**Kick-off: hybrid gas-electric hexacopter for rental**

Our buyer rents unmanned aircraft to pipeline, border and flood-inspection crews. Battery machines come home too soon. They want a six-rotor aircraft with a petrol generator aboard and a stabilised camera. Crews change weekly, and few of them treat equipment gently.

We plan 100 a year, at a build cost of about €22,000 each.

**Needs**
- Power: 6 kW continuous on a 58 V bus, to suit the fleet's ground supplies.
- Flight: two hours with the camera, or 30 minutes with a 10 kg payload. Peak thrust at least 1.6 times take-off weight.
- If the engine stops: three minutes of hover to get down.
- Dry mass, camera included, before leads, hoses and coolant: 36.7 kg.
- Payloads fit the fleet's standard mount: four M5 screws on an 80 mm square, with an M12 socket.
- Landing at 50 kg: 1.5 m/s on paving, 1 m/s on ice.
- Outdoor use in rain, −20 to 50 °C.

**Size**
- The rotors must stay within a 3.3 m landing mat.
- Packed, it stands on 1.5 × 1.25 m of van floor. It is never taller than 0.85 m.

**Handling**
- One person makes it ready and changes the payload without tools.
- Rotor units and landing gear can be replaced with hand tools.
- Leaked fuel and vapour must be kept away from the electrics.

Processes and suppliers are open. Tell me early if any of these targets fight each other.

## Design

## What the flight and the landing ask

At 15 °C I plan on a 53 kg take-off. Six rotors then carry 520 N, or 87 N each. The motors peak at 160 N each, 960 N in all.

A 50 kg landing at 1.5 m/s brings ½ × 50 × 1.5² = 56 J. I estimate 2,060 N a foot on paving, so the airframe sees 4 × 2,060 / (50 × 9.81) = 17 g. That is a harder case for the arms than thrust.

## Rotors, mat and van

Six 914 mm propellers stand on a 1,000 mm radius. Neighbouring tips clear by 86 mm, and the span is 2,914 mm.

Ideal hover power for 500 N over 3.94 m² is 500^1.5 / √(2 × 1.225 × 3.94) = 3.6 kW. The 6 kW supply therefore needs 60% overall efficiency.

| Choice | Taken | Alternative | Why it loses |
|---|---|---|---|
| Propeller | 914 mm | 700 mm | 3.6 × 914/700 = 4.7 kW ideal, 7.8 kW from the bus |
| Rotor ring | 1,000 mm radius | 1,200 mm, with 1,114 mm propellers | Spans 3.5 m, off the mat |
| Side arm height | 650 mm | 520 mm, like the front arms | The folded pod would reach 119 mm below ground |
| Side hinge | Coupling at 370 mm radius | 500 mm | Folded width over 1.34 m |
| Arm lock | Screwed sleeve, flat faces | Second cross pin 26 mm above the hinge pin, with 0.1 mm play | The rotor nods 0.1 × 570/26 = 2.2 mm, and the pin frets |
| Landing gear | Sprung hoops | Rigid legs giving 5 mm | 2 × 56 / 0.005 = 22 kN, against 8.2 kN |
| Body | Welded sheet frame, formed shells | Moulded carbon body | Laminating moulds and hand lay-up, against the cost aim |

The arms fold down. The front arms sit at 520 mm, the rear at 585 and the side at 650. Front and side pods then hang 11 mm above level ground, less a millimetre or two as the hoops take the weight.

## Arms that unlock by hand

Each arm is 38.1 × 1.2 mm carbon tube in two lengths, with a hinge between them. On landing, a 1.6 kg rotor unit puts 1.6 × 165 × 0.814 = 215 N m on the side tube at its socket. Over 1,244 mm³ that is 173 MPa, and the arm's own mass adds about a tenth. A side arm that is let fall is worse: an estimated 290 N m at the hinge, or 233 MPa. The tube isn't shown to bear either. Its maker must state a bending strength, and drilled samples must confirm it; otherwise the wall has to be thicker.

A 7075 tongue turns in a 7075 fork on an 8 mm hardened pin. An M50 × 2 sleeve draws their flat faces together. After some 6.5 turns its thread is free. It then slides on until it has moved 23 mm and clears the fork by 1 mm, so the arm can swing. A ball plunger resists loosening.

## Driven axes

| Axis | Need | Available |
|---|---|---|
| Rotor | About 3.5 N m in hover | 4.5 rated, 7 peak; at 100 rpm/V, 7 N m draws 73 A from an 80 A controller |
| Crankshaft | 7.3 kW at 7,000 rpm = 10 N m | Engine and generator share one shaft |
| Throttle | Under 0.5 N m, to be measured | 0.5 rated, 1 peak |
| Camera pan, tilt, roll | Friction and imbalance | 0.05 N m holds 0.4 kg 12 mm out of balance |

Rotors, generator and camera are driven without gears. Each rotor runs in two 6001 bearings, and the lower one takes the lift. The arm and blade folds are moved by hand.

## A frame that gives the tank its own bay

Floor, deck, bulkheads and webs interlock by tabs and are welded. Arm sockets are welded into the bulkheads' wings, or into saddles on the deck, then bored to size.

The same walls close a bay round the tank, except for a 5 mm gap at the deck. Air and spills go down through it; if tests show vapour rising at rest, it must be sealed and the bay vented separately. Thin sheets shut the bulkheads' windows. Vent, filler drain and bay drain run down the front left leg to the skid. A normally closed valve stops a broken hose from siphoning the tank.

## Legs as springs

The hoops are 25.4 × 3.175 mm 6061 tube. On ice at 1 m/s, 1,100 N at 218 mm from the saddle's middle gives 240 N m, or 218 MPa over 1,100 mm³. The lower 220 mm of each leg carries less and is drilled out to 22 mm. Polyethylene sleeves let the skids slide outward as the hoops bend.

## Pieces at 100 a year

Little here repays hard tooling. Shells and tank need low-cost forming tools; everything else is cut, bent, machined, printed or bought.

| Pieces | Material | Process and what it asks |
|---|---|---|
| Hull, cover | ASA | Thermoformed; no undercuts, so the arm fairings are separate |
| Fairings, hatch, camera housings | PA12 | Powder printed |
| Frame plates | 5052-H32, mostly 1.21 to 3.42 mm | Laser cut, folded, welded; tabs locate them |
| Power-unit cradle, gimbal plate | 6061-T6 | Laser cut flat |
| Forks, tongues | 7075-T6 | Turned, then milled |
| Sleeves, motor feet, bells | 6061-T6 | Turned; feet and bells then milled |
| Motor bases, saddles, caps | 6061-T6 | Milled |
| Hoops | 6061-T6 | Bent, drilled, welded, aged |
| Muffler | Stainless 304 | Laser cut, folded, welded |
| Tank | HDPE | Rotomoulded; bought necks spin-welded on |
| Arm tubes, skids, blades | Carbon-epoxy | Bought |

The generator set, radiators, fans, motor windings and magnets, controllers, batteries, avionics and camera are also bought.

## Leads and hoses

The 6 kW supply is 103 A at 58 V. Two seven-cell packs in series join it at a combiner. So does the fleet's ground supply, by a lead from the kit and an M12 socket in the tail: at up to 16 A, it charges the packs where they sit. A plate behind the socket spreads a tug on the lead. Each arm has its own fuse and plugs. Folding draws 25 mm of lead from the hull, where 30 mm of slack lies.

Coolant goes from the pump through both radiators and both cylinders. Bleed hoses lead to a header bottle.

## Building and servicing it

1. Weld the frame, bore the sockets, bond it into the hull.
2. Fit root tubes, fairings and landing gear.
3. Build the power unit on its cradle and hang it on four rubber mounts.
4. Fit arms, electrics, tank and packs.
5. Fit camera, cover and blades.

A pod comes off its tube by two clamp screws and a key screw, once its leads are freed. Eight M5 bolts hold the landing gear, but the rear hoop passes over the cradle, so the power unit must come down first. Skids are bonded to the hoops, so one broken leg means changing the set.

## Check against the brief

- **Cost, €22,000:** not costed; quotes have to settle it before release. Folded sheet, formed shells, printed fairings and stock carbon tube serve it.
- **6 kW, 58 V:** met at 15 °C by the generator set's rating. Missed at 50 °C: the 47 kg it should hover there takes 6 × (47/51)^1.5 × √(323/288) = 5.6 kW. Only the stronger set asked about below would mend that; cooling at 50 °C to be tested.
- **Two hours with camera:** to be tested. At an assumed 0.5 kg/kWh, 8.2 kg of fuel lasts 2.7 h. At 50 °C the generator alone lifts 47 − 41.3 = 5.7 kg of fuel, for 5.7 / (0.5 × 5.6) = 2.0 h; a margin there needs forward speed or the stronger set.
- **10 kg for 30 minutes:** to be tested at 15 °C, where 1.8 kg of fuel, with some help from the packs, suggests 36 minutes. That help starts at about 250 W and fades in 28 minutes: 250 / 2 × 28 / 60 = 58 Wh, of the 518 × 0.8 − 340 = 74 Wh that the landing reserve leaves. With 2.4 kg of fuel, a steady hover would reach the reserve after some 16 minutes. Missed in steady hover on the generator alone from 30 °C up: it holds an estimated 49 kg at 30 °C and 47 kg at 50 °C, leaving 8.4 and 6.4 kg for payload and fuel. With 1.5 kg of fuel for the half hour, 11.5 − 6.4 = 5.1 kg of lift is lacking at 50 °C. Moving at 8 m/s, where I estimate 56 kg against 51 kg in hover at 15 °C, should win back 47 × 56 / 51 − 47 = 4.6 kg of it; to be tested. For long hovers, would the buyer carry less in the heat, or pay for a stronger, heavier generator set?
- **Thrust ratio 1.6:** 960/520 = 1.85 by estimate; peak thrust to be tested.
- **Three minutes without engine:** not shown at 50 °C, to be tested. Full packs give 518 Wh × 0.8 / 6.4 kW = 3.9 minutes, but a long hover at 53 kg drains them, and without a reserve could leave slightly less than three. The autopilot therefore starts the landing at 340 Wh of usable charge, which may shorten heavy hovers. At 50 °C thinner air raises the 6.4 kW to 6.4 × √(323/288) = 6.8 kW, and 340 Wh / 6.8 kW = 0.05 h, or three minutes with nothing to spare. The reserve must rise, at the price of larger packs or shorter heavy hovers. Cold packs are to be tested.
- **36.7 kg dry:** missed, at an estimated 38.7 kg. Leads, hoses and coolant bring it to 41.3 kg. I see no cheap way to shed the 2 kg: can the buyer accept 38.7 kg?
- **Payload mount:** met, with four M5 threads on an 80 mm square round an M12 socket.
- **Landing:** to be tested. Skids that dig in make it much harder. On ice, 1.5 m/s would scale to about 327 MPa and bend the hoops. A landing straight after take-off exceeds 50 kg, so the autopilot must then sink more slowly: 1.5 × √(50/53) = 1.46 m/s on paving, and 0.97 m/s on ice.
- **Rain, −20 to 50 °C:** to be tested.
- **3.3 m mat:** met, 2.914 m.
- **Van floor:** met, at most 1.31 × 1.10 m. The 10 mm or so left under the pods needs a flat floor.
- **Height 0.85 m:** met, 0.755 m.
- **No tools to make ready or change payload:** met, with sleeves, thumb screws and plugs. Flat packs lie behind screws, so they are charged through the socket in the tail. Still open for one person: 41 kg is too much to lift from the van alone, so the kit needs a ramp or hoist.
- **Hand-tool replacement:** met for pods. The landing gear needs only hand tools too, but the power unit has to come down first.
- **Fuel kept from electrics:** missed. Bay, valve and drains are provided, with a leak test to come, but the fuel, vent and filler drain hoses run outside the bay, near arm and battery leads, so a leak there could reach them. All must pass the leads in fuel-tight sleeves that drain clear of the engine; vent and filler drain will need wider holes in deck and floor, and the sleeves' room among the leads and the way of their drains are still to be worked out.

Two more trade-offs remain. Changing packs means removing the cover's ten screws. A full payload moves the centre of mass about 50 mm forward, so the front rotors work harder.

The model that follows has no hose sleeves yet. I won't release it before they are in, and before sleeves, landing reserve and charging socket are tested.

design.py (build123d, millimetres) builds the pieces and their assembly, and ends with product, the parts list, where each made piece names the folder of its shop programs. Its other words: bodies: what moves as one, the first standing still; joins: how the copies of a body hold; joints: a tree, each at 0 in the pose drawn; stops: copies that meet at the end of a range; loops: pins that close a linkage; followers: pushed along until they touch; cables: drawn only; order: each copy with the way it comes from, and how far; show: about six seconds of the product at work; yearly: how many are made in a year; spec: the ratings, loads, sizes and flows of such a product; drives: what moves each axis; tools: tool points with their payload; balances: it walks, flies, swims or balances. Part 1 of 6:

FILE: design.py
"""Hybrid gas-electric hexacopter. The nose points to +x."""
import functools
import math

from build123d import *


# Layout
ROTOR_CIRCLE = 1000
LEVELS = {"front": (520, 500, 198), "side": (650, 370, 118), "rear": (585, 550, 198)}  # height of the arm, radius of its coupling, radius of its root
ARMS = [("front left", "front", 30), ("left", "side", 90), ("rear left", "rear", 150), ("rear right", "rear", 210), ("right", "side", 270), ("front right", "front", 330)]
X, Y, Z = Vector(1, 0, 0), Vector(0, 1, 0), Vector(0, 0, 1)
CLEARANCE = {2.5: 2.9, 3: 3.4, 4: 4.5, 5: 5.5, 6: 6.6}
CLINCH = {3: (4.2, 6.3, 1.5), 4: (5.4, 7.9, 2), 5: (6.4, 8.7, 2)}  # shank, body and height of a clinch nut
GLUE, KEY_PLAY = 0.1, 0.1
TUBE_GAP = 0.8  # an arm's tubes end short of every shoulder, so that their key screws alone place them

# Fuselage
BELLY, SKIN, SEAL, EAVES, PLAN_POWER = 452, 1.5, 3.5, 4, 2.6
HULL_ROWS = [  # height, tail, nose, half width
    (BELLY, -400, 348, 146), (454, -411, 359, 155), (460, -421, 369, 163), (470, -429, 377, 168), (490, -439, 389, 172), (520, -453, 406, 177),
    (560, -470, 428, 182), (600, -488, 450, 187), (650, -510, 477, 192), (700, -532, 504, 197), (740, -550, 526, 201)]
HULL_SHEET = 2.6  # the belly meets the tool first and stays nearly this thick; all that is bolted under it seats on the floor, clear of the plastic, and it is drawn as thin as the walls
BELLY_OPENING = (-165, 268, 168, 25)  # from, to, width and corner: over the engine and under the tank the metal floor is the belly
ROOF_FROM, ROOF_STEP, ROOF_EDGE, ROOF_POWER, SPINE = -580, 58, 195, 2.2, 80
ROOF_ROWS = [  # from tail to nose: height of the crown, drop to the edge, rise of the spine
    (586, 36, 0), (609, 36, 0), (631, 36, 0), (650, 36, 0), (666, 36, 0), (680, 37, 1), (691, 40, 2), (700, 42, 3), (707, 40, 4), (711, 31, 4), (712, 27, 4),
    (710, 34, 4), (704, 53, 4), (693, 57, 3), (675, 59, 2), (654, 63, 1), (628, 73, 0), (599, 78, 0), (568, 78, 0), (535, 78, 0)]
FAIRING_WALL, FAIRING_LAND = 1.2, 0.8  # its foot ends in a land, which the glue's fillet fills out to the hull
FAIRING_ROWS = {  # from the coupling inward: radius, slew of the section, half width, height above and below the tube's axis
    "front": [(500, 0, 22, 22, 22), (455, 2, 24, 24, 23), (410, 7, 27, 27, 26), (372, 15, 33, 30, 29), (340, 24, 42, 34, 33), (312, 32, 57, 38, 38), (288, 37, 78, 44, 44), (262, 40, 106, 52, 52)],
    "rear": [(550, 0, 22, 22, 22), (500, 2, 23, 23, 23), (450, 7, 26, 25, 25), (408, 16, 32, 27, 28), (372, 27, 43, 30, 32), (342, 36, 59, 33, 37), (316, 42, 81, 36, 43), (288, 45, 110, 39, 52)],
    "side": [(370, 0, 22, 22, 22), (330, 0, 25, 22, 23), (292, 0, 31, 22, 25), (258, 0, 40, 22, 28), (230, 0, 53, 23, 33), (208, 0, 69, 22.5, 39), (190, 0, 88, 22, 48), (170, 0, 115, 21.5, 60)]}
ROOT_HOLE, RIM_SEAL = 40, (3, 5)  # the sponge under the cover reaches so far to each side of the hull's rim, and is so thick
FILLER_HOLE = 113  # clears the cap, so that the cover lifts off with the tank shut
HATCH, HATCH_LAP, HATCH_CORNER = [(222, -84), (392, -58), (392, 58), (222, 84)], 12, 20
HATCH_SCREWS, HATCH_LAND, HATCH_WALL = [(236, 0), (378, 0)], 26, 2.5
HATCH_GROOVE, HATCH_SEAL = (2, 8, 1.1), (3, 7, 1.6)  # from and to, round the opening, and depth or thickness
POSTS, POST_D, POST_SPIGOT = {"front": (125, 143), "rear": (-125, 143)}, 14, 8
CLEATS = {"nose": (416, 0, 0), "tail": (-476, 0, 180), "front left": (290, 138, 62), "front right": (290, -138, -62),
          "rear left": (-310, 144, 110), "rear right": (-310, -144, -110)}  # place of the screw, and the way to the hull's wall
CLEAT, CLEAT_DROP = (44, 24, 24), 8
COVER_SCREWS = [*((x, s * y) for x, y in POSTS.values() for s in (1, -1)), *(cleat[:2] for cleat in CLEATS.values())]
COVER_HOLE = 7  # leaves room for the shells' shrinkage
INSERT_D, INSERT_DEPTH, SEALING_WASHER = 5, 6, (4.2, 14, 1.5)

# Inner frame
PLATE, THICK_PLATE, TAB, TAB_PLAY = 2.28, 3.42, (20, 2), 0.2
WEB_GAUGE, WEB_SLOT, FLOOR_BOND = 1.21, 1.7, 0.2
EDGE_BREAK = 0.3  # on the cut edges of plates that a hand or a lead meets
FLOOR_LOW = BELLY + SKIN + FLOOR_BOND
FLOOR_TOP = FLOOR_LOW + PLATE
SOCKET_D, SOCKET_BORE, SOCKET_LENGTH, SOCKET_KEY = 44.45, 38.5, 68, 34  # the bore is drilled in the welded frame
SOCKET_SADDLE, SOCKET_SADDLES = (58, 40, 14), (129, 175)  # outside, and the width and depth of its tongue; where two of them carry each side socket
LEAD_GUARD = (8, 30, 1.5)  # depth, length and wall of the trim on a wing's edge, in the mouth of a root tube
DECK_TOP = LEVELS["side"][0] - SOCKET_D / 2
DECK_LOW = DECK_TOP - PLATE
FLOOR_SIDE = [(340, 48), (320, 74), (262, 112), (232, 125), (150, 136), (-150, 138), (-232, 130), (-300, 113), (-340, 90)]
DECK_SIDE = [(168, 75), (215, 100), (215, 128), (60, 184), (-60, 184), (-215, 128), (-215, 100), (-168, 75)]
BULKHEAD_X, WING_FOOT, WEB_Y, WEB_KNEE, WEB_END = 154, 250, 118, 121, 31.1
WING_END = LEVELS["front"][2] + SOCKET_LENGTH
WING_ANGLE = math.radians(ARMS[0][2])
BULKHEAD_LINE = [(WING_END * math.cos(WING_ANGLE), -WING_END * math.sin(WING_ANGLE)), (BULKHEAD_X, -BULKHEAD_X * math.tan(WING_ANGLE)),
                 (BULKHEAD_X, BULKHEAD_X * math.tan(WING_ANGLE)), (WING_END * math.cos(WING_ANGLE), WING_END * math.sin(WING_ANGLE))]
WEB_LINE = [(-WEB_KNEE - WEB_END, WEB_Y - WEB_END), (-WEB_KNEE, WEB_Y), (WEB_KNEE, WEB_Y), (WEB_KNEE + WEB_END, WEB_Y - WEB_END)]
BULKHEAD_TABS, WEB_TABS, RIB_TAB = (-45, 45), (-85, 85), 152
WINDOW_SIZE, VAPOUR_GAUGE, VAPOUR_LAP = (136, 142, 28), 0.46, 8  # floor, webs and bulkheads are welded tight, and a sheet shuts each bulkhead's window: the tank has a bay of its own
STIFFENER_Y, STIFFENER_END, STIFFENER_HEIGHTS, STIFFENER_TAB = 80, 298, (45, 10), 230  # two carry the floor's tail, with the engine's rear mounts
NOSE_CHORD, NOSE_TIE, NOSE_TIE_TOP, NOSE_TIP = 20, 12, 604, (5, 28)  # two trusses hang its nose from the bulkhead: depth of their chord and width of their tie; length past the bearer, and height there
BEARER_X, BEARER_HEIGHT, BEARER_LAP, BEARER_ARCH = 319, 24, 8, 4  # the payload's bearer lies in their notches, beside the front posts, and bridges the scoop
LOOM_HOLE, LOOM_LOW, LOOM_HIGH, LOOM_RADIUS, LOOM_Y = 36, 505, 585, 224, 146
WING_LOOMS = {"front": LOOM_HIGH, "rear": LOOM_LOW}
POWER_GROMMET, FUEL_GROMMET, VENT_GROMMET, PAYLOAD_SOCKET = (-318, 0, 25), (-146, -120, 25), (152, 121, 20), (291, 0, 12.2)  # x, y, hole
BELLY_VENTS, VENT_HOOD = [(319, 0, 25), (-364, 40, 25)], (16, 18)  # two scoops feed air to the electrics; depth of a hood and width of its mouth
BAY_VENT, SUMP_DRAIN = (116, -25, 25), (112, 34, 6.2)  # the air leaves down through the tank's bay, by a hood that faces aft; spilt fuel leaves by the drain, which lies lower
SWITCH_AT = (-372, 0)
CHARGE, CHARGE_PLATE = Plane((-470, 0, 560), x_dir=Y, z_dir=(80, 0, 35)), (60, 50, 6)  # the charging socket's seat on the tail, far above the exhaust, its z inward; width, height and inner face of the plate behind it
MOUNT_RING = (6.4, 18, 4.5)  # it stands proud of the belly at its thickest, glue line and all

# Tank
TANK, TANK_CORNER, TANK_WALL, TANK_EDGE, TANK_PAD = (286, 218), 53, 3, 9, (240, 40, 6)
TANK_LOW, TANK_SHOULDER, TANK_TOP, TANK_SLOPE = FLOOR_TOP + TANK_PAD[2], 636, 674, 40
NECK_D, NECK_PITCH, NECK_TOP, NECK_MOUTH, NECK_THREAD, NECK_EDGE = 64, 3, 701, 44, 686, 1.5
NECK_HOLE, NECK_FLANGE = 58, (76, 3)  # the threaded neck is spin-welded into the tank's top
TRIM_GAP, TRIM_SQUEEZE, TRIM_LIP = 5, 1.8, (2.5, 3)  # the gap leaves the tank room to swell in petrol
BUNG_X, BUNG_HOLE, PAD_Y = -87, 24, 72
BUNG_NECK, BUNG_FLANGE, BUNG_NUT, BUNG_TOP = (30, 2, 20, 12), (40, 2.5), (36, 3.5), 15.5  # thread, pitch, bore and height of its spin-welded neck; the union nut's diameter and lower edge
BUNG_SEAL, BUNG_GROOVE = (22, 2), (10.8, 13.6, 1.5)  # the O-ring seals on the neck's end, so that the tank's swelling can't open it
SPIGOT_D, FUEL_HOSE, HOSE_PITCH = 4.5, 7, 10  # fuel, vent, drain and bleed hoses are 4 x 7
BUNG_PORT, BUNG_FEED, BUNG_PROBE = 19.5, (18, -6), (-7, -6, 21)  # height of the ports; mouth of the feed; the probe's plug
BUNG_PORTS, BUNG_REACH = [(2, 6.5, X), (-7, 4, -X)], 16  # return and vent
VALVE, VALVE_STUD, VALVE_SPIGOT = (16, 32), (6, 7), 10  # the shut-off valve is screwed into the feed, so that no hose can siphon the tank
STRAP_X, STRAP_WIDTH, STRAP_GAUGE, STRAP_BOLT, STRAP_PAD, STRAP_GAP = 56, 20, 1.21, 138, (18, 130, 5), 3.5
STRAP_LINE = [(s * y, z + STRAP_GAUGE / 2) for s, way in ((-1, 1), (1, -1)) for y, z in [(150, DECK_TOP), (122, DECK_TOP), (80, TANK_TOP + STRAP_GAP)][::way]]
CAP_TOP, CAP_BRIM, CAP_SKIRT, CAP_RELIEF = 715.5, 712, 687, 696
CAP_OUTSIDE = [(35, CAP_SKIRT), (35.5, CAP_SKIRT + 0.5), (35.5, CAP_BRIM), (55, CAP_BRIM), (55, 713.5), (46, CAP_TOP)]
CAP_SEAT, CAP_LIP = (28, 2.4), (26, 0.5)  # radius and depth of the gasket's seat; radius and squeeze of its lip, when the cap stops on the neck
CAP_INSIDE = [(NECK_D / 2 + 0.5, CAP_SKIRT), (NECK_D / 2, CAP_SKIRT + 0.5), (NECK_D / 2, CAP_RELIEF), (NECK_D / 2 + 0.4, CAP_RELIEF), (NECK_D / 2 + 0.4, NECK_TOP),
              (CAP_SEAT[0], NECK_TOP), (CAP_SEAT[0], NECK_TOP + CAP_SEAT[1])]
CAP_GRIP = (64, 6, 10, 6)  # two finger wells: across both, the bar between them, depth and corner
BOOT_R, BOOT_LOW, BOOT_WALL, BOOT_LIP, BOOT_FLOOR = 62, TANK_TOP + NECK_FLANGE[1], 2, 709.3, 42  # its lip presses on the cover, round the filler hole
BOOT_GRIP = (0.8, 6)  # squeeze and height of its collar, which lies between the neck's flange and its bead
BOOT_DRAIN = Vector(0, BOOT_FLOOR + 15, BOOT_LOW + BOOT_WALL + 1.5)

# Arm hinge, along x from the start of the coupling
TUBE_D, TUBE_WALL, CARBON_DENSITY = 38.1, 1.2, 1.55  # g/cm3; a glass ply on each face keeps the carbon off the aluminium
SPIGOT_R, SPIGOT_BORE, SPIGOT_LENGTH = TUBE_D / 2 - TUBE_WALL - GLUE, 16, 36
FORK_SHOULDER, FORK_LAND, LOCK_FROM, FORK_FACE, FLANGE_BACK, LOCK_TO, TONGUE_SHOULDER = 26, 45, 50, 72, 78, 89, 111
BARREL_R, FLANGE_R, SLEEVE_R, SLEEVE_PLAY = 21, 23.6, 28, 0.1  # the lock sleeve is a coupling nut: it screws onto the fork, and its shoulder draws the tongue's flange onto the fork's face
LOCK_THREAD, LOCK_PITCH, LOCK_TRAVEL, THREAD_FROM, SLEEVE_THREAD = 50, 2, 23, 58, (59, 74)
FORK_R = LOCK_THREAD / 2
THREAD_ALLOWANCE = (0.18, 0.08)  # off the outside thread, 6e, and onto an inside one, 6H: 0.2 of play is left after the sleeve's hard coat
DETENT_X, DIMPLES, DIMPLE = 54, range(-150, 151, 30), (3, 0.8)  # the sleeve's ball plunger clicks into these in its last turn; drill and depth
PLUNGER, PLUNGER_BALL, PLUNGER_TRAVEL = (4, 6), 2.5, 0.7
PIVOT_X, PIVOT_Z, KNUCKLE_Z, PIN_D, PIN_HOLE, PIN_LENGTH, BUSH_D = 60, -13, -12.5, 8, 7.98, 32, 10  # pin, tongue and stop bear 290 N m, a side arm that is let fall
TONGUE_WIDTH, TONGUE_R, TONGUE_PLAY, FORK_BORE, PIN_SPOT, SLOT_END = 18, 8.5, 0.1, 22, (10, 16), -5
LEAD_WAY, LEAD_WAY_END, LEAD_RISE = (20, 5.5), 84, 3.2  # diameter and height of the tongue's bore, which passes an XT60 plug; the leads rise over the tongue
FORK_WAY, FORK_WAY_END = (28, 4.5), 47  # the same for the fork's, above the slot
FORK_FROM, TONGUE_FROM, TONGUE_TO = FORK_SHOULDER - SPIGOT_LENGTH, PIVOT_X - TONGUE_R + 0.5, TONGUE_SHOULDER + SPIGOT_LENGTH
FORK_OUTSIDE = [(SPIGOT_R - 0.6, FORK_FROM), (SPIGOT_R, FORK_FROM + 1), (SPIGOT_R, FORK_SHOULDER), (BARREL_R - 0.5, FORK_SHOULDER), (BARREL_R, FORK_SHOULDER + 0.5), (BARREL_R, FORK_LAND),
                (FORK_R, FORK_LAND), (FORK_R, FORK_FACE - 1.4), (FLANGE_R, FORK_FACE)]
FORK_INSIDE = [(SPIGOT_BORE + 0.5, FORK_FROM), (SPIGOT_BORE, FORK_FROM + 0.5), (SPIGOT_BORE, FORK_WAY_END), (FORK_BORE / 2, 52), (FORK_BORE / 2, FORK_FACE - 4),
               (FORK_BORE / 2 + 0.8, FORK_FACE - 1.4), (FORK_BORE / 2 + 3, FORK_FACE)]  # the mouth flares where the leads bend
TONGUE_OUTSIDE = [(FLANGE_R, FORK_FACE), (FLANGE_R, FLANGE_BACK), (BARREL_R, FLANGE_BACK), (BARREL_R, TONGUE_SHOULDER - 0.5), (BARREL_R - 0.5, TONGUE_SHOULDER),
                  (SPIGOT_R, TONGUE_SHOULDER), (SPIGOT_R, TONGUE_TO - 1), (SPIGOT_R - 0.6, TONGUE_TO)]
TONGUE_INSIDE = [(4, TONGUE_FROM), (4, 77), (12.5, 82.1), (SPIGOT_BORE, LEAD_WAY_END), (SPIGOT_BORE, TONGUE_TO - 0.5), (SPIGOT_BORE + 0.5, TONGUE_TO)]
SLEEVE_OUTSIDE, SLEEVE_KNURL = [(SLEEVE_R - 0.5, LOCK_FROM), (SLEEVE_R, LOCK_FROM + 0.5), (SLEEVE_R, LOCK_TO - 2), (SLEEVE_R - 2, LOCK_TO)], (60, 86)
SLEEVE_INSIDE = [(FORK_R + 0.6, LOCK_FROM), (FORK_R + SLEEVE_PLAY, LOCK_FROM + 0.5), (FORK_R + SLEEVE_PLAY, SLEEVE_THREAD[0]), (FORK_R, SLEEVE_THREAD[0]), (FORK_R, SLEEVE_THREAD[1]),
                 (FORK_R + 0.2, SLEEVE_THREAD[1]), (FORK_R + 0.2, FLANGE_BACK), (BARREL_R + SLEEVE_PLAY, FLANGE_BACK), (BARREL_R + SLEEVE_PLAY, LOCK_TO)]
COLLAR_D, COLLAR_WIDTH, COLLAR_EAR, COLLAR_BOLT, SLIT = 45, 25, (34, 14), 29, 1.6
COLLAR_X, COLLAR_FLAT, HINGE_KEY = (0.5, LOCK_TO + LOCK_TRAVEL), 22, 3  # a key screw through each collar and its tube clocks the fork or the tongue
FORK_KEY, TONGUE_KEY = (x + COLLAR_WIDTH / 2 for x in COLLAR_X)

# Antennas
MAST_AT, MAST_TOP, MAST_RING, GNSS = 520, 43, 12, (23, 62)
ROD_ANTENNAS = {"left": 786, "right": 862, "front right": 786}
ROD_POST, ROD_DROP, ROD_LENGTH, COAX_HOLE = 45, 54, 211, 5
COAX_BUSH = (3.2, COAX_HOLE - GLUE, 18, 17)  # bore, outside, length and start; keeps the lead off the edge of the hole
ANTENNA_INSERT, AXLE_INSERT = (6, 7, 8), (5, 6, 8)  # thread, hole and length

# Motor pod, about the rotor's axis at the height of the tube
POD_R, POD_LOW, POD_TOP, POD_WALL, POD_DECK = 56, -26, 13, 1.2, 3
POD_BAY, DECK_RECESS = (-56.4, -20, 28), (32, 47.5, 1)  # the room reaches into the neck, to this x and between these y; radii and depth of a ring that thins the deck round the motor's foot
POD_NECK, POD_SEAT, POD_MOUTH, POD_CLAMP_R, POD_EAR, POD_LEAD_IN = -58, -62, -121, 21.5, (30, 7), 0.6
POD_BORE = TUBE_D + 0.2  # takes the ground tube at its largest
POD_BOLTS, POD_BOLT_SEAT, POD_KEY, POD_RIDGE = [(-113, 25), (-96, 25)], 4, -106, (4, 23)  # the ridge's half width and height
SAW_D, SAW_END = 50, (-92, 41)
CONTROLLER, CONTROLLER_X = (64, 46, 12), 10
LEAD_HOLE, PHASE_HOLE = (24, -3), (38, 10)  # diameter and height; radius and diameter
LID_SCREWS, LID_PLATE, LID_FIN, LID_PITCH, LID_FINS = [(x, y) for x in (-36, 36) for y in (-36.5, 36.5)], 1.5, (2, 5.5), 9, 12
LID_BOSS = (4.5, 1.025)  # radius of each screw's boss, and how far out it stands beside the screw
FOOT_PILOT, FOOT_CIRCLE, FOOT_FLANGE, STATOR_BORE = 34, 50, 20, 38
BEARING, LOWER_BEARING, UPPER_BEARING = (12, 28, 8), 14, 50
STATOR_D, STATOR_LOW, STATOR_STACK, RING_LOW, RING_TOP, RING_BORE, MOTOR_R, MOTOR_TOP = 100, 35, 20, 19, 64, 106, 55, 69
TOWER_TOP, WINDINGS, BOND_PLAY, SHAFT_SEAT = UPPER_BEARING + BEARING[2], 4.5, 0.05, 13
TOWER_R, RING_SEAT_R, JOURNAL_R = (STATOR_BORE - BOND_PLAY) / 2, (RING_BORE - BOND_PLAY) / 2, BEARING[0] / 2 + 0.003  # the journal is k5
FOOT_OUTSIDE = [(FOOT_PILOT / 2 - 0.5, 10), (FOOT_PILOT / 2 - 0.025, 10.5), (FOOT_PILOT / 2 - 0.025, POD_TOP), (31, POD_TOP), (31, FOOT_FLANGE), (20, FOOT_FLANGE), (20, STATOR_LOW),
                (TOWER_R, STATOR_LOW), (TOWER_R, TOWER_TOP - 1), (STATOR_BORE / 2 - 0.5, TOWER_TOP)]
BEARING_SEAT, SLIDING_SEAT, SLIDING_R = BEARING[1] / 2 - 0.006, BEARING[1] / 2 + 0.015, BEARING[0] / 2 - 0.01  # K7 below and F7 above; the shaft's lower end is f6: each bearing has one pressed ring
WAVE_WASHER, WAVE_ROOM = (22, 27.6, 0.3, 1.8), 1.5  # bore, outside, gauge and free height; it preloads both bearings, and the upper outer ring is bonded where it settles
BEARING_SPACER = (12.2, 16, UPPER_BEARING - LOWER_BEARING - BEARING[2])
FOOT_INSIDE = [(14.5, 10), (BEARING_SEAT, 10.5), (BEARING_SEAT, LOWER_BEARING + BEARING[2]), (12.5, LOWER_BEARING + BEARING[2]),
               (12.5, UPPER_BEARING - WAVE_ROOM), (SLIDING_SEAT, UPPER_BEARING - WAVE_ROOM), (SLIDING_SEAT, TOWER_TOP - 0.5), (14.5, TOWER_TOP)]
FOOT_RELIEF = (16.3, 25, 45.5)  # radius, from and to
FOOT_RING, FOOT_LUG = 20.5, 10  # the flange is milled away to this radius, between four lugs of this width
BELL_OUTSIDE = [(RING_BORE / 2 - 0.5, TOWER_TOP), (RING_SEAT_R, TOWER_TOP + 1), (RING_SEAT_R, RING_TOP), (MOTOR_R, RING_TOP), (MOTOR_R, MOTOR_TOP - 2), (MOTOR_R - 2, MOTOR_TOP)]
BELL_INSIDE = [(SHAFT_SEAT / 2, TOWER_TOP), (SHAFT_SEAT / 2, MOTOR_TOP - 0.6), (SHAFT_SEAT / 2 + 0.6, MOTOR_TOP)]
BELL_RECESSES = [(8, 51.5, 61), (19.5, 51.5, 67.5)]  # inner radius, outer radius, floor
SHAFT_END, SHAFT_HEAD, SHAFT_THREAD = LOWER_BEARING + 0.5, (18, 2), (5, 14)  # it ends short, so that its screw clamps the inner rings and their spacer to the bell
SHAFT_OUTSIDE = [(5.5, SHAFT_END), (SLIDING_R, SHAFT_END + 0.5), (SLIDING_R, UPPER_BEARING - 1), (JOURNAL_R, UPPER_BEARING), (JOURNAL_R, TOWER_TOP + 0.5),
                 (SHAFT_SEAT / 2 + 0.025, TOWER_TOP + 1.5), (SHAFT_SEAT / 2 + 0.025, MOTOR_TOP),
                 (SHAFT_HEAD[0] / 2 - 0.03, MOTOR_TOP), (SHAFT_HEAD[0] / 2 - 0.03, MOTOR_TOP + SHAFT_HEAD[1] - 0.5), (SHAFT_HEAD[0] / 2 - 0.5, MOTOR_TOP + SHAFT_HEAD[1])]
THRUST_WASHER = (5.3, 15, 1.2)
HUB_CIRCLE, HUB_DISC, HUB_WIDTH, HUB_HEIGHT, HUB_SINK, BLADE_PIVOT = 31, 44, 26, 9, 4.5, 37
HUB_TOP = MOTOR_TOP + HUB_HEIGHT
PIVOT_SPACER, BLADE_ROOT, BRIDGE, PIVOT_WASHER = (6.3, 10, 12), (28, 9), 3.04, (6.4, 12, 1.6)  # the screw clamps bridge and spacer, and the blade swings on the spacer
FRICTION_WASHER, SLIDE_WASHER = (10.2, 16, 2.5), (10.2, 20, 1)  # rubber under the blade, PTFE over it
BRIDGE_LOW = HUB_TOP + PIVOT_SPACER[2]
BLADE_PLANE = BRIDGE_LOW - SLIDE_WASHER[2] - BLADE_ROOT[1] / 2
BLADE_LENGTH, BLADE_STEP, BLADE_LAND, BLADE_RAKE, BLADE_TOE = 420, 35, 0.6, 14, 3.5
BLADE_ROWS = [  # from one step behind the pivot to one beyond the tip: chord, leading edge, pitch angle, thickness
    (22, 11, 0, 4.5), (23, 11, 0, 4.5), (36, 16, 10, 4.5), (58, 23, 20, 4.5), (67, 26, 21, 4.5), (66, 26, 20, 4.4), (63, 25, 18, 4.2), (59, 23, 16, 4),
    (54, 21, 14.5, 3.7), (49, 19, 13, 3.4), (43, 17, 12, 3), (37, 14, 11, 2.6), (31, 11, 10, 2.2), (24, 8, 9, 1.8), (17, 5, 9, 1.5)]

# Landing gear
# The hoops are the springs, and the skids slide outward on polyethylene sleeves as they bend: they take 56 J, 50 kg landing at 1.5 m/s, with 2000 N a foot
LEG_D, LEG_WALL, LEG_LEAN, LEG_BEND, HOOP_X, HOOP_TOP = 25.4, 3.175, 23.3, 50.8, 205, 435
LEG_RELIEF = (22, 220)  # diameter and depth: the lower half of each leg bears under half of the hoop's moment, and is drilled out
SKID_Y, SKID_Z, SKID_WALL, SKID_LENGTH, SLEEVE_LENGTH, SLEEVE_WALL, PLUG_HEAD = 335, 16.5, 1.5, 850, 197, 3.85, 3  # each sleeve is shrunk on, between its tee and its plug
SKID_TUBE = (PLUG_HEAD - SKID_LENGTH / 2, SKID_LENGTH / 2 - PLUG_HEAD)
TEE_D, TEE_BORE, TEE_LENGTH, TEE_SEAT = 30, 25.8, 38, 9.5  # a bush for the skid, welded into each coped end of a hoop and drilled afterwards
SADDLE, SADDLE_BOLT, SADDLE_Y, SADDLE_WINDOW = (51, 14), 20.5, 117, (2, 4)  # each lies under a wing of the frame, in a window of the hull with this play and corner
LINER, LINER_SQUEEZE = 2, 0.3  # the cap shuts on its saddle, and this rubber grips the hoop and lets it flex
SADDLE_BORE, SADDLE_CROWN, SADDLE_EAR, SADDLE_SPOT = LEG_D + 2 * (LINER - LINER_SQUEEZE), 5, 8, 9  # the cap's thickness over the bore and under the bolts, and their spot faces
LEG_WAY = Vector(0, -math.sin(math.radians(LEG_LEAN)), math.cos(math.radians(LEG_LEAN)))
HOOP_FOOT = Vector(0, SKID_Y, SKID_Z) + LEG_WAY * TEE_SEAT
HOOP_KNEE = HOOP_FOOT + LEG_WAY * ((HOOP_TOP - HOOP_FOOT.Z) / LEG_WAY.Z)
LEG_FEET = [Plane(HOOP_FOOT.rotate(Axis.Z, turn), x_dir=X, z_dir=LEG_WAY.rotate(Axis.Z, turn)) for turn in (0, 180)]
SADDLE_SPOTS = [(x, y) for x in (HOOP_X, -HOOP_X) for y in (SADDLE_Y, -SADDLE_Y)]
SADDLE_BOLTS = [(x + dx, y) for x, y in SADDLE_SPOTS for dx in (SADDLE_BOLT, -SADDLE_BOLT)]

# Power unit
MOUNT, MOUNTS = 30, [(x, y) for x in (-290, -45) for y in (-100, 100)]
CRADLE_GAUGE, CRADLE_X, CRADLE_Y, CRADLE_WAIST = 4.76, (-346, 10), 138, 80
CRADLE_TOP = FLOOR_LOW - MOUNT_RING[2] - MOUNT
CRADLE_LOW = CRADLE_TOP - CRADLE_GAUGE
CRANK_X, ENGINE_POST, CRANKCASE, BORE_Z, PORT_X, PORT_Y, PORT_BOLT = -165, 65, 88, 288, -212, 82, 23
GUARD_GAUGE, GUARD_LENGTH, GUARD_FROM, GUARD_BORE, GUARD_Y, GUARD_HEIGHT = 1.52, 144, 52, 120, 80, 46  # under and beside the generator's rotor, between it and the leads
ENGINE_TOP, POST_SQUARE = CRADLE_LOW - ENGINE_POST - GUARD_GAUGE, 62
ENGINE_POSTS = [(CRANK_X + x * POST_SQUARE, y * POST_SQUARE) for x in (-1, 1) for y in (-1, 1)]
GUARD_LINE = [(GUARD_FROM, ENGINE_TOP + GUARD_GAUGE / 2), (GUARD_Y, ENGINE_TOP + GUARD_GAUGE / 2), (GUARD_Y, ENGINE_TOP + GUARD_HEIGHT)]
LEAD_CLEATS = {"Phase cleat": (6, 3, 6), "Signal cleat": (3, 2, 4)}  # diameter and number of the leads, and the cleat's thickness; the cleats button into the guard
CLEAT_WEB, CLEAT_BARB = 3, (1.2, 2.5)
PHASE_CLEAT_Y, SIGNAL_CLEAT_X, SIGNAL_CLEAT_Z = 69, 36, 367
THROTTLE_X, THROTTLE_Z, SERVO_Z, LEVER, LEVER_Y, THROTTLE_SWING = -96, 232, 302, 14, -30, 80
RECTIFIER_X, RECTIFIER_Y, RECTIFIER_LOW = (-333, -248), 130, 360
RECTIFIER_SCREWS = [(x, y) for x in (-322, -259) for y in (-68, 68)]
BOX_X, BOX_Y, BOX_DEPTHS = -84, 108, {"Header bottle": 56, "Ignition module": 40}
COOLANT_SPIGOT, COOLANT_HOSE, RADIATOR_PORT, RADIATOR_BLEED = 10, 14, (117, 10), (-122, 57)  # hoses are 9.5 x 14; across and up from a radiator's middle
BOTTLE_FILL, BOTTLE_BLEED, BOTTLE_CAP = (14, 16), (0, -16), (-40, 14)  # its spigots underneath; its cap stands beside the cradle, above all the coolant
PUMPS, PUMP_INLET = {"coolant": (-19, 207), "fuel": (32, 220)}, (-9, 101, 44)  # from the crankshaft, and up; the jacket's port for the coolant pump, from the bores' axis
INJECTOR_FEED, FUEL_OUTLET_Y = Vector(CRANKCASE / 2 + 12, 6, 25), -70
SNORKEL = (28, 168, 25)  # diameter, length and droop; it draws cold air from beside the radiators
BOX_SCREWS = [(BOX_X + x, s * BOX_Y) for s in (-1, 1) for x in (-12, 12)]
MUFFLER_X, MUFFLER_Y, MUFFLER_Z, MUFFLER_GAUGE, STAY_GAUGE, GUSSET_GAUGE, DOME_GAUGE = (-289, -253), 128, (196, 322), 0.76, 1.9, 0.91, 0.61
BAFFLE_Z, BAFFLE_HOLE, BAFFLE_PITCH, BAFFLE_TABS = 255, 20, 40, 6  # a pierced baffle ties the muffler's two walls, so that the exhaust's pulses can't drum them
BAFFLE_SLOT = (TAB[0] + TAB_PLAY, MUFFLER_GAUGE + TAB_PLAY)  # its tabs are welded in gas-tight, and dressed flush
EXHAUST_WALL, HEADER_WALL, HEADER_D, FLANGE_GAUGE, PIPE_Y = 0.6, 0.9, 28.575, 2.66, -80
PORT_GASKET, WEDGE_WASHER, PIPE_PORT = 0.8, (5.4, 9, 1.8), 22
FLANGE_X = PORT_X - PORT_GASKET - FLANGE_GAUGE
THIN_BREAK = 0.2  # on the edges of the muffler's back and of the tailpipe's mouth
TAILPIPE, RESONATOR, DOME = (31.75, 218, -466), (50.8, 286, -376), (14, 10)  # diameter, height, rear end; depth and corner of the dome
MUFFLER_BACK_LINE = [(x, s * (MUFFLER_Y - MUFFLER_GAUGE / 2)) for s, way in ((-1, 1), (1, -1)) for x in (MUFFLER_X[1], MUFFLER_X[0] + MUFFLER_GAUGE / 2)[::way]]
MUFFLER_FRONT_LINE = [(x, z) for z, way in ((MUFFLER_Z[0] + MUFFLER_GAUGE / 2, 1), (MUFFLER_Z[1] - MUFFLER_GAUGE / 2, -1)) for x in (MUFFLER_X[0] + MUFFLER_GAUGE, MUFFLER_X[1] - MUFFLER_GAUGE / 2)[::way]]
STAY_X, STAY_Y, STAY_Z, STAY_FOOT, GUSSET_Z = CRANK_X - CRANKCASE / 2, 36, (215, 330), 14, 300  # a hat section carries the muffler on the crankcase, and bellows join it to the ports
STAY_TAB, STAY_BOLTS = (52, 345), [(s * y, z) for y, z in ((26, 230), (19, 338)) for s in (-1, 1)]  # width and top of the tab that lifts the upper bolts over the muffler
STAY_LINE = [(x, s * y) for s, way in ((-1, 1), (1, -1)) for x, y in [
    (MUFFLER_X[1] + STAY_GAUGE / 2, STAY_Y + STAY_FOOT), (MUFFLER_X[1] + STAY_GAUGE / 2, STAY_Y), (STAY_X - STAY_GAUGE / 2, STAY_Y)][::way]]
CRANKCASE_LUGS = (206, 262, 322)
RADIATOR_X, RADIATOR_DEPTH, RADIATOR_ROWS, FAN_PITCH, RADIATOR_EARS = -8, 34, (210, 342), 132, 45
FAN, FAN_DEPTH, FAN_FLANGE, FAN_HOLES, FAN_MOUTH, FAN_PLATE = 120, 25, 4, 105, 114, 1.21
FAN_X = RADIATOR_X + RADIATOR_DEPTH / 2
FANS = [(y * FAN_PITCH / 2, z) for z in RADIATOR_ROWS for y in (-1, 1)]
HANGER_GAUGE, HANGER_FLANGE, HANGER_BOLT = 4.76, 24, (10, 121)
HANGER_LINE = [(FAN_PITCH + HANGER_GAUGE / 2, RADIATOR_ROWS[0] - FAN_PITCH / 2), (FAN_PITCH + HANGER_GAUGE / 2, CRADLE_LOW - HANGER_GAUGE / 2), (FAN_PITCH - HANGER_FLANGE, CRADLE_LOW - HANGER_GAUGE / 2)]
HANGER_BOLTS = [(RADIATOR_X + sx * HANGER_BOLT[0], sy * HANGER_BOLT[1]) for sx in (-1, 1) for sy in (-1, 1)]
CONVERTER_SCREWS, CONVERTER_HEIGHT = (-105, -27), 24

# Gimbal, about the centre of its ball
GIMBAL_X, GIMBAL_Z, GIMBAL_POST, GIMBAL_SQUARE = 291, 273, 80, 40
THUMB_SCREW = (5, 10, 20, 4)  # DIN 653. The gimbal comes off whole, with its plate, by four of these and its plug; another payload takes the posts (M5, 80 square) and the M12 socket
GIMBAL_POSTS = [(GIMBAL_X + x * GIMBAL_SQUARE, y * GIMBAL_SQUARE) for x in (-1, 1) for y in (-1, 1)]
GIMBAL_PLATE_TOP = FLOOR_LOW - GIMBAL_POST
DAMPER, DAMPER_CIRCLE, DAMPER_NECK, DAMPER_EAR = 16, 41, 7, 2.28
DIRECT_D, DIRECT_HALF, DIRECT_BORE, DIRECT_CIRCLE = 35, 6, 6, 19
BALL_R, BALL_WALL, BALL_SIDE, BALL_SPLIT, BALL_FRONT, ROLL_SEAT = 50, 2.5, 44, 24, 43, -40
YOKE_LOW, YOKE_TOP, YOKE_IN, YOKE_OUT, YOKE_DISC, YOKE_WIDTH = 53, 62, 45, 55, 52, 38
TILT_BEARING, CAMERA_D, CAMERA_END, WINDOW = (5, 16, 5), 40, 38, (42, 2)
BEZEL_SCREWS, TILT_SEAT = [(0, 35), (0, -35)], TILT_BEARING[1] + 0.03
PAN_SEAT = YOKE_TOP + 2 * DIRECT_HALF
CRADLE_BACK = ROLL_SEAT + 2 * DIRECT_HALF
PAN, TILT, ROLL, OVERRUN, LUG = 150, (-30, 90), 45, 5, 14  # the ranges; printed lugs, so many degrees wide, stop each axis a little beyond
TILT_LUG, SENSOR, SENSOR_SEAT = (28, 32), (14, 3, 12), -23.5

# Electrics
BATTERY, BATTERY_PAD, PACK_GAP, TRAY_GAUGE, TRAY_POST = (165, 60, 66), 5, 3, 1.9, 50
PACK_Y = (BATTERY[1] + PACK_GAP) / 2
TRAY_BACK = BULKHEAD_X + THICK_PLATE / 2  # the tray is screwed to the front bulkhead, and two posts prop its nose
BATTERY_X = TRAY_BACK + TRAY_GAUGE + BATTERY_PAD + BATTERY[0] / 2
TRAY_POSTS, BATTERY_STRAPS, BATTERY_SOCKET, BALANCE_SOCKET = [(308, y) for y in (-56, 56)], (190, 280), 60, 75  # both sockets lie under the hatch
BOARD, BOARD_CORNER, BOARD_X, BOARD_HOLES, BOARD_POST = (130, 120, 3), 4, -234, [(x, y) for x in (-58, 58) for y in (-53, 53)], 12
BOARD_LOW = FLOOR_LOW + BOARD_POST
TRAY_LOW = BOARD_LOW + TRAY_POST
TRAY_BOLTS = [(y, TRAY_LOW + 22) for y in (-48, 0, 48)]
TRAY_LINE = [(x, TRAY_LOW + z) for x, rise, way in ((TRAY_BACK + TRAY_GAUGE / 2, 30, 1), (2 * BATTERY_X - TRAY_BACK - TRAY_GAUGE / 2, 18, -1)) for z in (rise, TRAY_GAUGE / 2)[::way]]
AUTOPILOT_PAD = 4
OUTLET_X, OUTLET_Y, SIGNAL_Y, XT60 = (-28, 5, 38), 50, 35, 7.2  # the arms' plugs on the board
PLUGS = {"engine": (-57, 0), "gauge": (-57, -43), "avionics": (57, 23), "payload": (57, 11), "autopilot": (54, -12)}
TERMINALS = {pole: [(x, y) for x in (-42, -26)] for pole, y in (("plus", 14), ("minus", -14))}
TERMINAL_PINS, TERMINAL_HOLE = [(2.54 * i, 2.54 * k) for i in range(-2, 3) for k in range(-2, 3)], 1.5  # of each press-fit terminal
CASES = {  # size, place on the floor, and the rows, number and width of the sockets on top
    "Autopilot": ((94, 44, 24), (219, 0), (1, 6, 7)), "Satellite receiver": ((52, 34, 14), (218, 52), (1, 3, 7)), "Data link": ((52, 34, 18), (218, -52), (1, 5, 7)),
    "Control receiver": ((34, 22, 10), (290, -26), (1, 2, 7)), "Avionics converter": ((34, 22, 14), (290, 26), (1, 2, 7)), "Payload converter": ((34, 22, 14), (276, -62), (1, 3, 7)),
    "Power combiner": ((34, 74, 30), (-318, 52), (5, 2, 11)), "Fuel gauge": ((30, 44, 16), (-318, -44), (2, 1, 7))}
SOCKET_DEPTH = 4
PADS = {"Tank pad": TANK_PAD, "Strap pad": STRAP_PAD, "Battery pad": (BATTERY[0] - 5, 96, BATTERY_PAD), "Battery buffer": (96, 10, BATTERY_PAD),
        "Battery divider": (BATTERY[0] - 5, BATTERY[2] - 6, PACK_GAP), "Autopilot pad": (*CASES["Autopilot"][0][:2], AUTOPILOT_PAD)}


# Features
def half_section(points, axis="Z"):
    """The face that a revolve turns, from (radius, place along the axis) corners."""
    return Face(Wire.make_polygon([(r, 0, h) if axis == "Z" else (h, 0, r) for r, h in points]))


def rod(start, way, d, length, mode=Mode.ADD):
    add(Solid.make_cylinder(d / 2, length, Plane(start, z_dir=way)), mode=mode)


def bore(start, way, d, depth):
    rod(start, way, d, depth, Mode.SUBTRACT)


def block(x, y, z, mode=Mode.ADD):
    add(Solid.make_box(x[1] - x[0], y[1] - y[0], z[1] - z[0], Plane((x[0], y[0], z[0]))), mode=mode)


def lug(plane, radii, heights, start, end):
    """A sector about the plane's normal, between two angles from its x."""
    section = half_section([(radii[0], heights[0]), (radii[1], heights[0]), (radii[1], heights[1]), (radii[0], heights[1])])
    add(plane.location * Rot(0, 0, start) * Solid.revolve(section, end - start, Axis.Z))


def about(size, centre=0):
    return centre - size / 2, centre + size / 2


def circle_of(d, count=4, start=45):
    return [(d / 2 * math.cos(math.radians(start + 360 * k / count)), d / 2 * math.sin(math.radians(start + 360 * k / count))) for k in range(count)]


def rounded(corners, radius, z=0):
    face = Face(Wire.make_polygon([(x, y, z) for x, y in corners]))
    return face.fillet_2d(radius, face.vertices())


def both_sides(side):
    return [*side, *((x, -y) for x, y in reversed(side))]


def bend_radius(gauge):
    return gauge * (1 if gauge < 3 else 1.5)


def folded(line, gauge, z=0):
    """The edge of a sheet that is bent along a middle line."""
    points = [Vector(x, y, z) for x, y in line]
    ways = [(b - a).normalized() for a, b in zip(points, points[1:])]
    pairs = list(zip([ways[0], *ways], [*ways, ways[-1]]))
    sides = [[p + Z.cross(a + b) * (s * gauge / 2 / (1 + a.dot(b))) for p, (a, b) in zip(points, pairs)] for s in (1, -1)]
    face = Face(Wire.make_polygon(sides[1] + sides[0][::-1]))
    for s, side in zip((1, -1), sides):
        for corner, (a, b) in zip(side[1:-1], pairs[1:-1]):
            face = face.fillet_2d(bend_radius(gauge) + gauge * (a.cross(b).Z * s < 0), [face.vertices().sort_by_distance(corner)[0]])
    return face


# The fuselage's skin
def plan_outline(z, tail, nose, half):
    points = []
    for c, s in circle_of(2, 32, 0):
        swell = (abs(c) ** PLAN_POWER + abs(s) ** PLAN_POWER) ** (-1 / PLAN_POWER)
        points.append(Vector((nose if c > 0 else -tail) * c * swell, half * s * swell, z))
    return Wire(Edge.make_spline(points, periodic=True, parameters=list(range(33))))


@functools.cache
def tub(inset=0.0):
    """The hull's body from the belly up past the roof, or what lies so far inside its skin."""
    rings = []
    for k, row in enumerate(HULL_ROWS):
        a, b = HULL_ROWS[max(k - 1, 0)], HULL_ROWS[min(k + 1, len(HULL_ROWS) - 1)]
        slopes = [abs(b[i] - a[i]) / (b[0] - a[0]) for i in (1, 2, 3)]
        lift = inset * (math.sin(math.atan(slopes[2])) if k else 1)
        sizes = [size - math.copysign(1, size) * (inset * math.hypot(1, slope) - lift * slope) * bool(k) for size, slope in zip(row[1:], slopes)]
        rings.append(plan_outline(row[0] + lift, *sizes))
    return Solid.make_loft(rings)


@functools.cache
def under_roof(depth=0.0):
    """All that lies more than this depth under the cover's outer face."""
    rings = []
    for k, (crown, drop, spine) in enumerate(ROOF_ROWS):
        x, a, b = ROOF_FROM + k * ROOF_STEP, max(k - 1, 0), min(k + 1, len(ROOF_ROWS) - 1)
        points = []
        for y in range(-240, 241, 20):
            out = abs(y) / ROOF_EDGE
            along = (ROOF_ROWS[b][0] - ROOF_ROWS[a][0] - (ROOF_ROWS[b][1] - ROOF_ROWS[a][1]) * out ** ROOF_POWER) / ((b - a) * ROOF_STEP)
            across = ROOF_POWER * drop * out ** (ROOF_POWER - 1) / ROOF_EDGE
            points.append(Vector(x, y, crown - (drop - spine) * out ** ROOF_POWER - spine * (abs(y) > SPINE) - depth * math.hypot(1, along, across)))
        foot = Wire.make_polygon([points[-1], (x, 240, BELLY - 60), (x, -240, BELLY - 60), points[0]], close=False)
        rings.append(Wire([Edge.make_spline(points, parameters=list(range(len(points)))), *foot.edges()]))
    return Solid.make_loft(rings)


@functools.cache
def on_roof(x, y):
    """The plane that touches the cover's outer face over a point."""
    point, normal = max(under_roof().find_intersection_points(Axis((x, y, 0), Z)), key=lambda hit: hit[0].Z)
    return Plane(point, x_dir=X - normal * normal.X, z_dir=normal)


@functools.cache
def hull_wall():
    return tub().cut(tub(SKIN))


def rim_outline(outset, depth):
    """In plan, the line that lies so far outside the hull's skin and so far under the roof."""
    rim = max(tub(-outset).intersect(under_roof(depth)).faces(), key=lambda face: face.center().Z).outer_wire()
    nose = max(range(400), key=lambda k: rim.position_at(k / 400).X) / 400
    edge = Edge.make_spline([Vector(p.X, p.Y, BELLY) for p in (rim.position_at((nose + k / 72) % 1) for k in range(72))], periodic=True)
    return Face(Wire([edge.trim(k / 12, (k + 1) / 12) for k in range(12)]))


def hatch_opening(grown=0):
    (rear, wide), (front, narrow) = HATCH[3], HATCH[2]
    return rounded(both_sides([(front - HATCH_LAND + grown, narrow - HATCH_LAP + grown), (rear + HATCH_LAND - grown, wide - HATCH_LAP - 4 + grown)]), HATCH_LAP + grown, BELLY)


def hatch_band(inner, outer):
    return Solid.extrude(Face(hatch_opening(outer).outer_wire(), [hatch_opening(inner).outer_wire()]), Z * 300).intersect(under_roof(-HATCH_GROOVE[2]))


def arm_place(k, radius=0):
    """x outward along arm k from this radius, z up."""
    return Rot(0, 0, ARMS[k][2]) * Pos(radius, 0, LEVELS[ARMS[k][1]][0])


def belly_holes():
    """Place and diameter of each hole in the belly; all but the vents and the switch clear what sits on the floor."""
    return [*((x, y, 11) for x, y in GIMBAL_POSTS if x > BELLY_OPENING[1]), *((x, y, MOUNT_RING[1] + 2) for x, y in MOUNTS),
            *((x, y, d + 5) for x, y, d in (POWER_GROMMET, FUEL_GROMMET, VENT_GROMMET)), (*PAYLOAD_SOCKET[:2], 23), *BELLY_VENTS, (*SWITCH_AT, 6.2)]


def belly_windows():
    (rear, front, width, corner), (play, round_off) = BELLY_OPENING, SADDLE_WINDOW
    with BuildSketch() as windows:
        with Locations(((rear + front) / 2, 0)):
            RectangleRounded(front - rear, width, corner)
        with Locations(SADDLE_SPOTS):
            RectangleRounded(SADDLE[0] + 2 * play, SADDLE[1] + 2 * play, round_off)
    return windows.sketch.faces()


def make_hull():
    with BuildPart() as hull:
        add(hull_wall().intersect(under_roof(SKIN + SEAL)))
        add([Solid.make_cylinder(ROOT_HOLE / 2, 260, Plane(arm_place(k, 150).position, z_dir=Plane(arm_place(k)).x_dir)) for k in range(6)], mode=Mode.SUBTRACT, clean=False)
        add([Solid.make_cylinder(d / 2, 3 * SKIN, Plane((x, y, BELLY - 1))) for x, y, d in belly_holes()], mode=Mode.SUBTRACT, clean=False)
        add(Solid.make_cylinder(PAYLOAD_SOCKET[2] / 2, 4 * SKIN, CHARGE.offset(-2)), mode=Mode.SUBTRACT, clean=False)
        add([Solid.extrude(Pos(0, 0, BELLY - 1) * window, Z * 3 * SKIN) for window in belly_windows()], mode=Mode.SUBTRACT, clean=False)
    return hull.part


def make_rim_seal():  # the hull's rim sinks a third of the way into it
    with BuildPart() as seal:
        extrude(Face(rim_outline(RIM_SEAL[0], SKIN + SEAL).outer_wire(), [rim_outline(-SKIN - RIM_SEAL[0], SKIN + SEAL).outer_wire()]), 300, dir=Z)
        add(under_roof(SKIN + GLUE / 2), mode=Mode.INTERSECT, clean=False)
        add(under_roof(SKIN + RIM_SEAL[1]), mode=Mode.SUBTRACT, clean=False)
    return seal.part


def roof_holes(spots, d=CLEARANCE[4]):
    return [Solid.make_cylinder(d / 2, 12, on_roof(*spot).offset(-6)) for spot in spots]

def make_cover():
    with BuildPart() as cover:
        extrude(rim_outline(EAVES, SKIN), 300, dir=Z)
        add(under_roof(), mode=Mode.INTERSECT, clean=False)
        add(under_roof(SKIN), mode=Mode.SUBTRACT, clean=False)
        add([Solid.extrude(hatch_opening(), Z * 300), Solid.make_cylinder(FILLER_HOLE / 2, 300, Plane.XY.offset(BELLY)), *roof_holes(COVER_SCREWS, COVER_HOLE), *roof_holes(HATCH_SCREWS)], mode=Mode.SUBTRACT, clean=False)
    return cover.part


def make_hatch():
    with BuildPart() as hatch:
        extrude(rounded(HATCH, HATCH_CORNER, BELLY), 300, dir=Z)
        add(under_roof(-HATCH_WALL), mode=Mode.INTERSECT, clean=False)
        add(under_roof(-GLUE), mode=Mode.SUBTRACT, clean=False)
        add([*hatch_band(*HATCH_GROOVE[:2]), *roof_holes(HATCH_SCREWS)], mode=Mode.SUBTRACT, clean=False)
    return hatch.part


def make_hatch_seal():
    with BuildPart() as seal:
        add(hatch_band(*HATCH_SEAL[:2]))
        add(under_roof(HATCH_SEAL[2] - HATCH_GROOVE[2]), mode=Mode.SUBTRACT, clean=False)
    return seal.part


def halved(rows):
    """The rows, with one more between each two on the smooth curve through them."""
    padded = [[2 * a - b for a, b in zip(*rows[:2])], *rows, [2 * b - a for a, b in zip(*rows[-2:])]]
    middles = [[(9 * (b + c) - a - d) / 16 for a, b, c, d in zip(*padded[n:n + 4])] for n in range(len(rows) - 1)]
    return [row for pair in zip(rows, middles) for row in pair] + rows[-1:]


def fairing_body(k, wall=0.0):
    rings, slew_way, rows = [], math.copysign(1, math.sin(math.radians(2 * ARMS[k][2]))), halved(halved(FAIRING_ROWS[ARMS[k][1]]))
    for n, (radius, slew, half, above, below) in enumerate(rows):
        inward = n / (len(rows) - 1)
        half, above, below = half - wall * (1 + 1.75 * inward ** 2), above - wall * (1 + 0.12 * inward), below - wall * (1 + 0.24 * inward)
        points = [Vector(0, half * c, (above - below) / 2 * s * s + (above + below) / 2 * s) for c, s in circle_of(2, 16, -90)]
        ring = Wire(Edge.make_spline(points, periodic=True, parameters=list(range(17))))
        rings.append(Pos(radius - wall * (4 if n == 0 else inward == 1), 0, 0) * Rot(0, 0, slew_way * slew) * ring)
    return Solid.make_loft(rings)


def make_fairing(k):
    """The root fairing of arm k, along x. Separate from the hull, since a formed shell has no undercuts"""
    coupling, to_arm = LEVELS[ARMS[k][1]][1], arm_place(k).inverse()
    with BuildPart() as fairing:
        add(fairing_body(k))
        add(to_arm * tub(-2 * GLUE - FAIRING_LAND), mode=Mode.SUBTRACT, clean=False)
        foot = faces().sort_by(Axis.X)[0]
        add(Solid.extrude(foot, foot.normal_at(foot.center()) * 4 * FAIRING_LAND), clean=False)
        add(fairing_body(k, FAIRING_WALL), mode=Mode.SUBTRACT, clean=False)
        add(Solid.make_cylinder(TUBE_D / 2 + 1.5 * GLUE, coupling, Plane((coupling + 1, 0, 0), z_dir=-X)), mode=Mode.SUBTRACT, clean=False)
        add(to_arm * tub(-2 * GLUE), mode=Mode.SUBTRACT, clean=False)
    return fairing.part


def make_cover_post(end):
    x, y = POSTS[end]
    seat = on_roof(x, y).offset(-SKIN - GLUE)
    seat = Plane(seat.origin - Vector(x, y, DECK_TOP), z_dir=seat.z_dir)
    foot = seat.origin - seat.z_dir * 5
    with BuildPart() as post:
        rod((foot.X, foot.Y, 0), Z, POST_D, seat.origin.Z + POST_D)
        split(bisect_by=seat, keep=Keep.BOTTOM)
        rod((foot.X, foot.Y, 0), Z, POST_D + 8, 3)
        rod((foot.X, foot.Y, 0), -Z, POST_SPIGOT - 0.3, PLATE)
        bore(seat.origin + seat.z_dir, -seat.z_dir, INSERT_D, INSERT_DEPTH + 4)
    return post.part


def post_foot(end, side):
    seat = on_roof(POSTS[end][0], side * POSTS[end][1])
    return seat.origin - seat.z_dir * (SKIN + GLUE + 5)


def post_place(end, side):
    """The right-hand post is the left-hand one, turned until its top lies against the cover."""
    lean = on_roof(*POSTS[end]).z_dir
    left, here = post_foot(end, 1), post_foot(end, side)
    turn = 0 if side > 0 else -2 * math.degrees(math.atan2(lean.Y, lean.X))
    return Pos(here.X, here.Y, DECK_TOP) * Rot(0, 0, turn) * Pos(POSTS[end][0] - left.X, POSTS[end][1] - left.Y, 0)


def cleat_place(name):
    x, y, turn = CLEATS[name]
    return on_roof(x, y).offset(-SKIN - 3 * GLUE).location * Rot(0, 0, turn)


def make_cleat(name):
    """It reaches under the rim seal to the hull's wall, along x."""
    with BuildPart() as cleat:
        block((-POST_D / 2 - 1, CLEAT[0]), about(CLEAT[1]), (-CLEAT[2], -CLEAT_DROP))
        add(cleat_place(name).inverse() * tub(SKIN + GLUE), mode=Mode.INTERSECT, clean=False)
        rod((0, 0, 0), -Z, POST_D, CLEAT_DROP)
        bore((0, 0, 1), -Z, INSERT_D, INSERT_DEPTH + 4)
    return cleat.part


def make_charging_plate():
    """It lies against the tail's inside, and spreads a tug on the charging lead."""
    width, height, face = CHARGE_PLATE
    with BuildPart() as plate:
        block(about(width), about(height), (0, face))
        add(CHARGE.location.inverse() * tub(SKIN + GLUE), mode=Mode.INTERSECT, clean=False)
        bore((0, 0, 0), Z, PAYLOAD_SOCKET[2], face)
    return plate.part


# The inner frame
def tab_slots():
    with BuildSketch() as slots:
        with Locations([(s * BULKHEAD_X, y) for s in (-1, 1) for y in BULKHEAD_TABS]):
            Rectangle(THICK_PLATE + TAB_PLAY, TAB[0] + TAB_PLAY)
        with Locations([(x, s * WEB_Y) for s in (-1, 1) for x in WEB_TABS]):
            Rectangle(TAB[0] + TAB_PLAY, WEB_SLOT)
    return slots.sketch
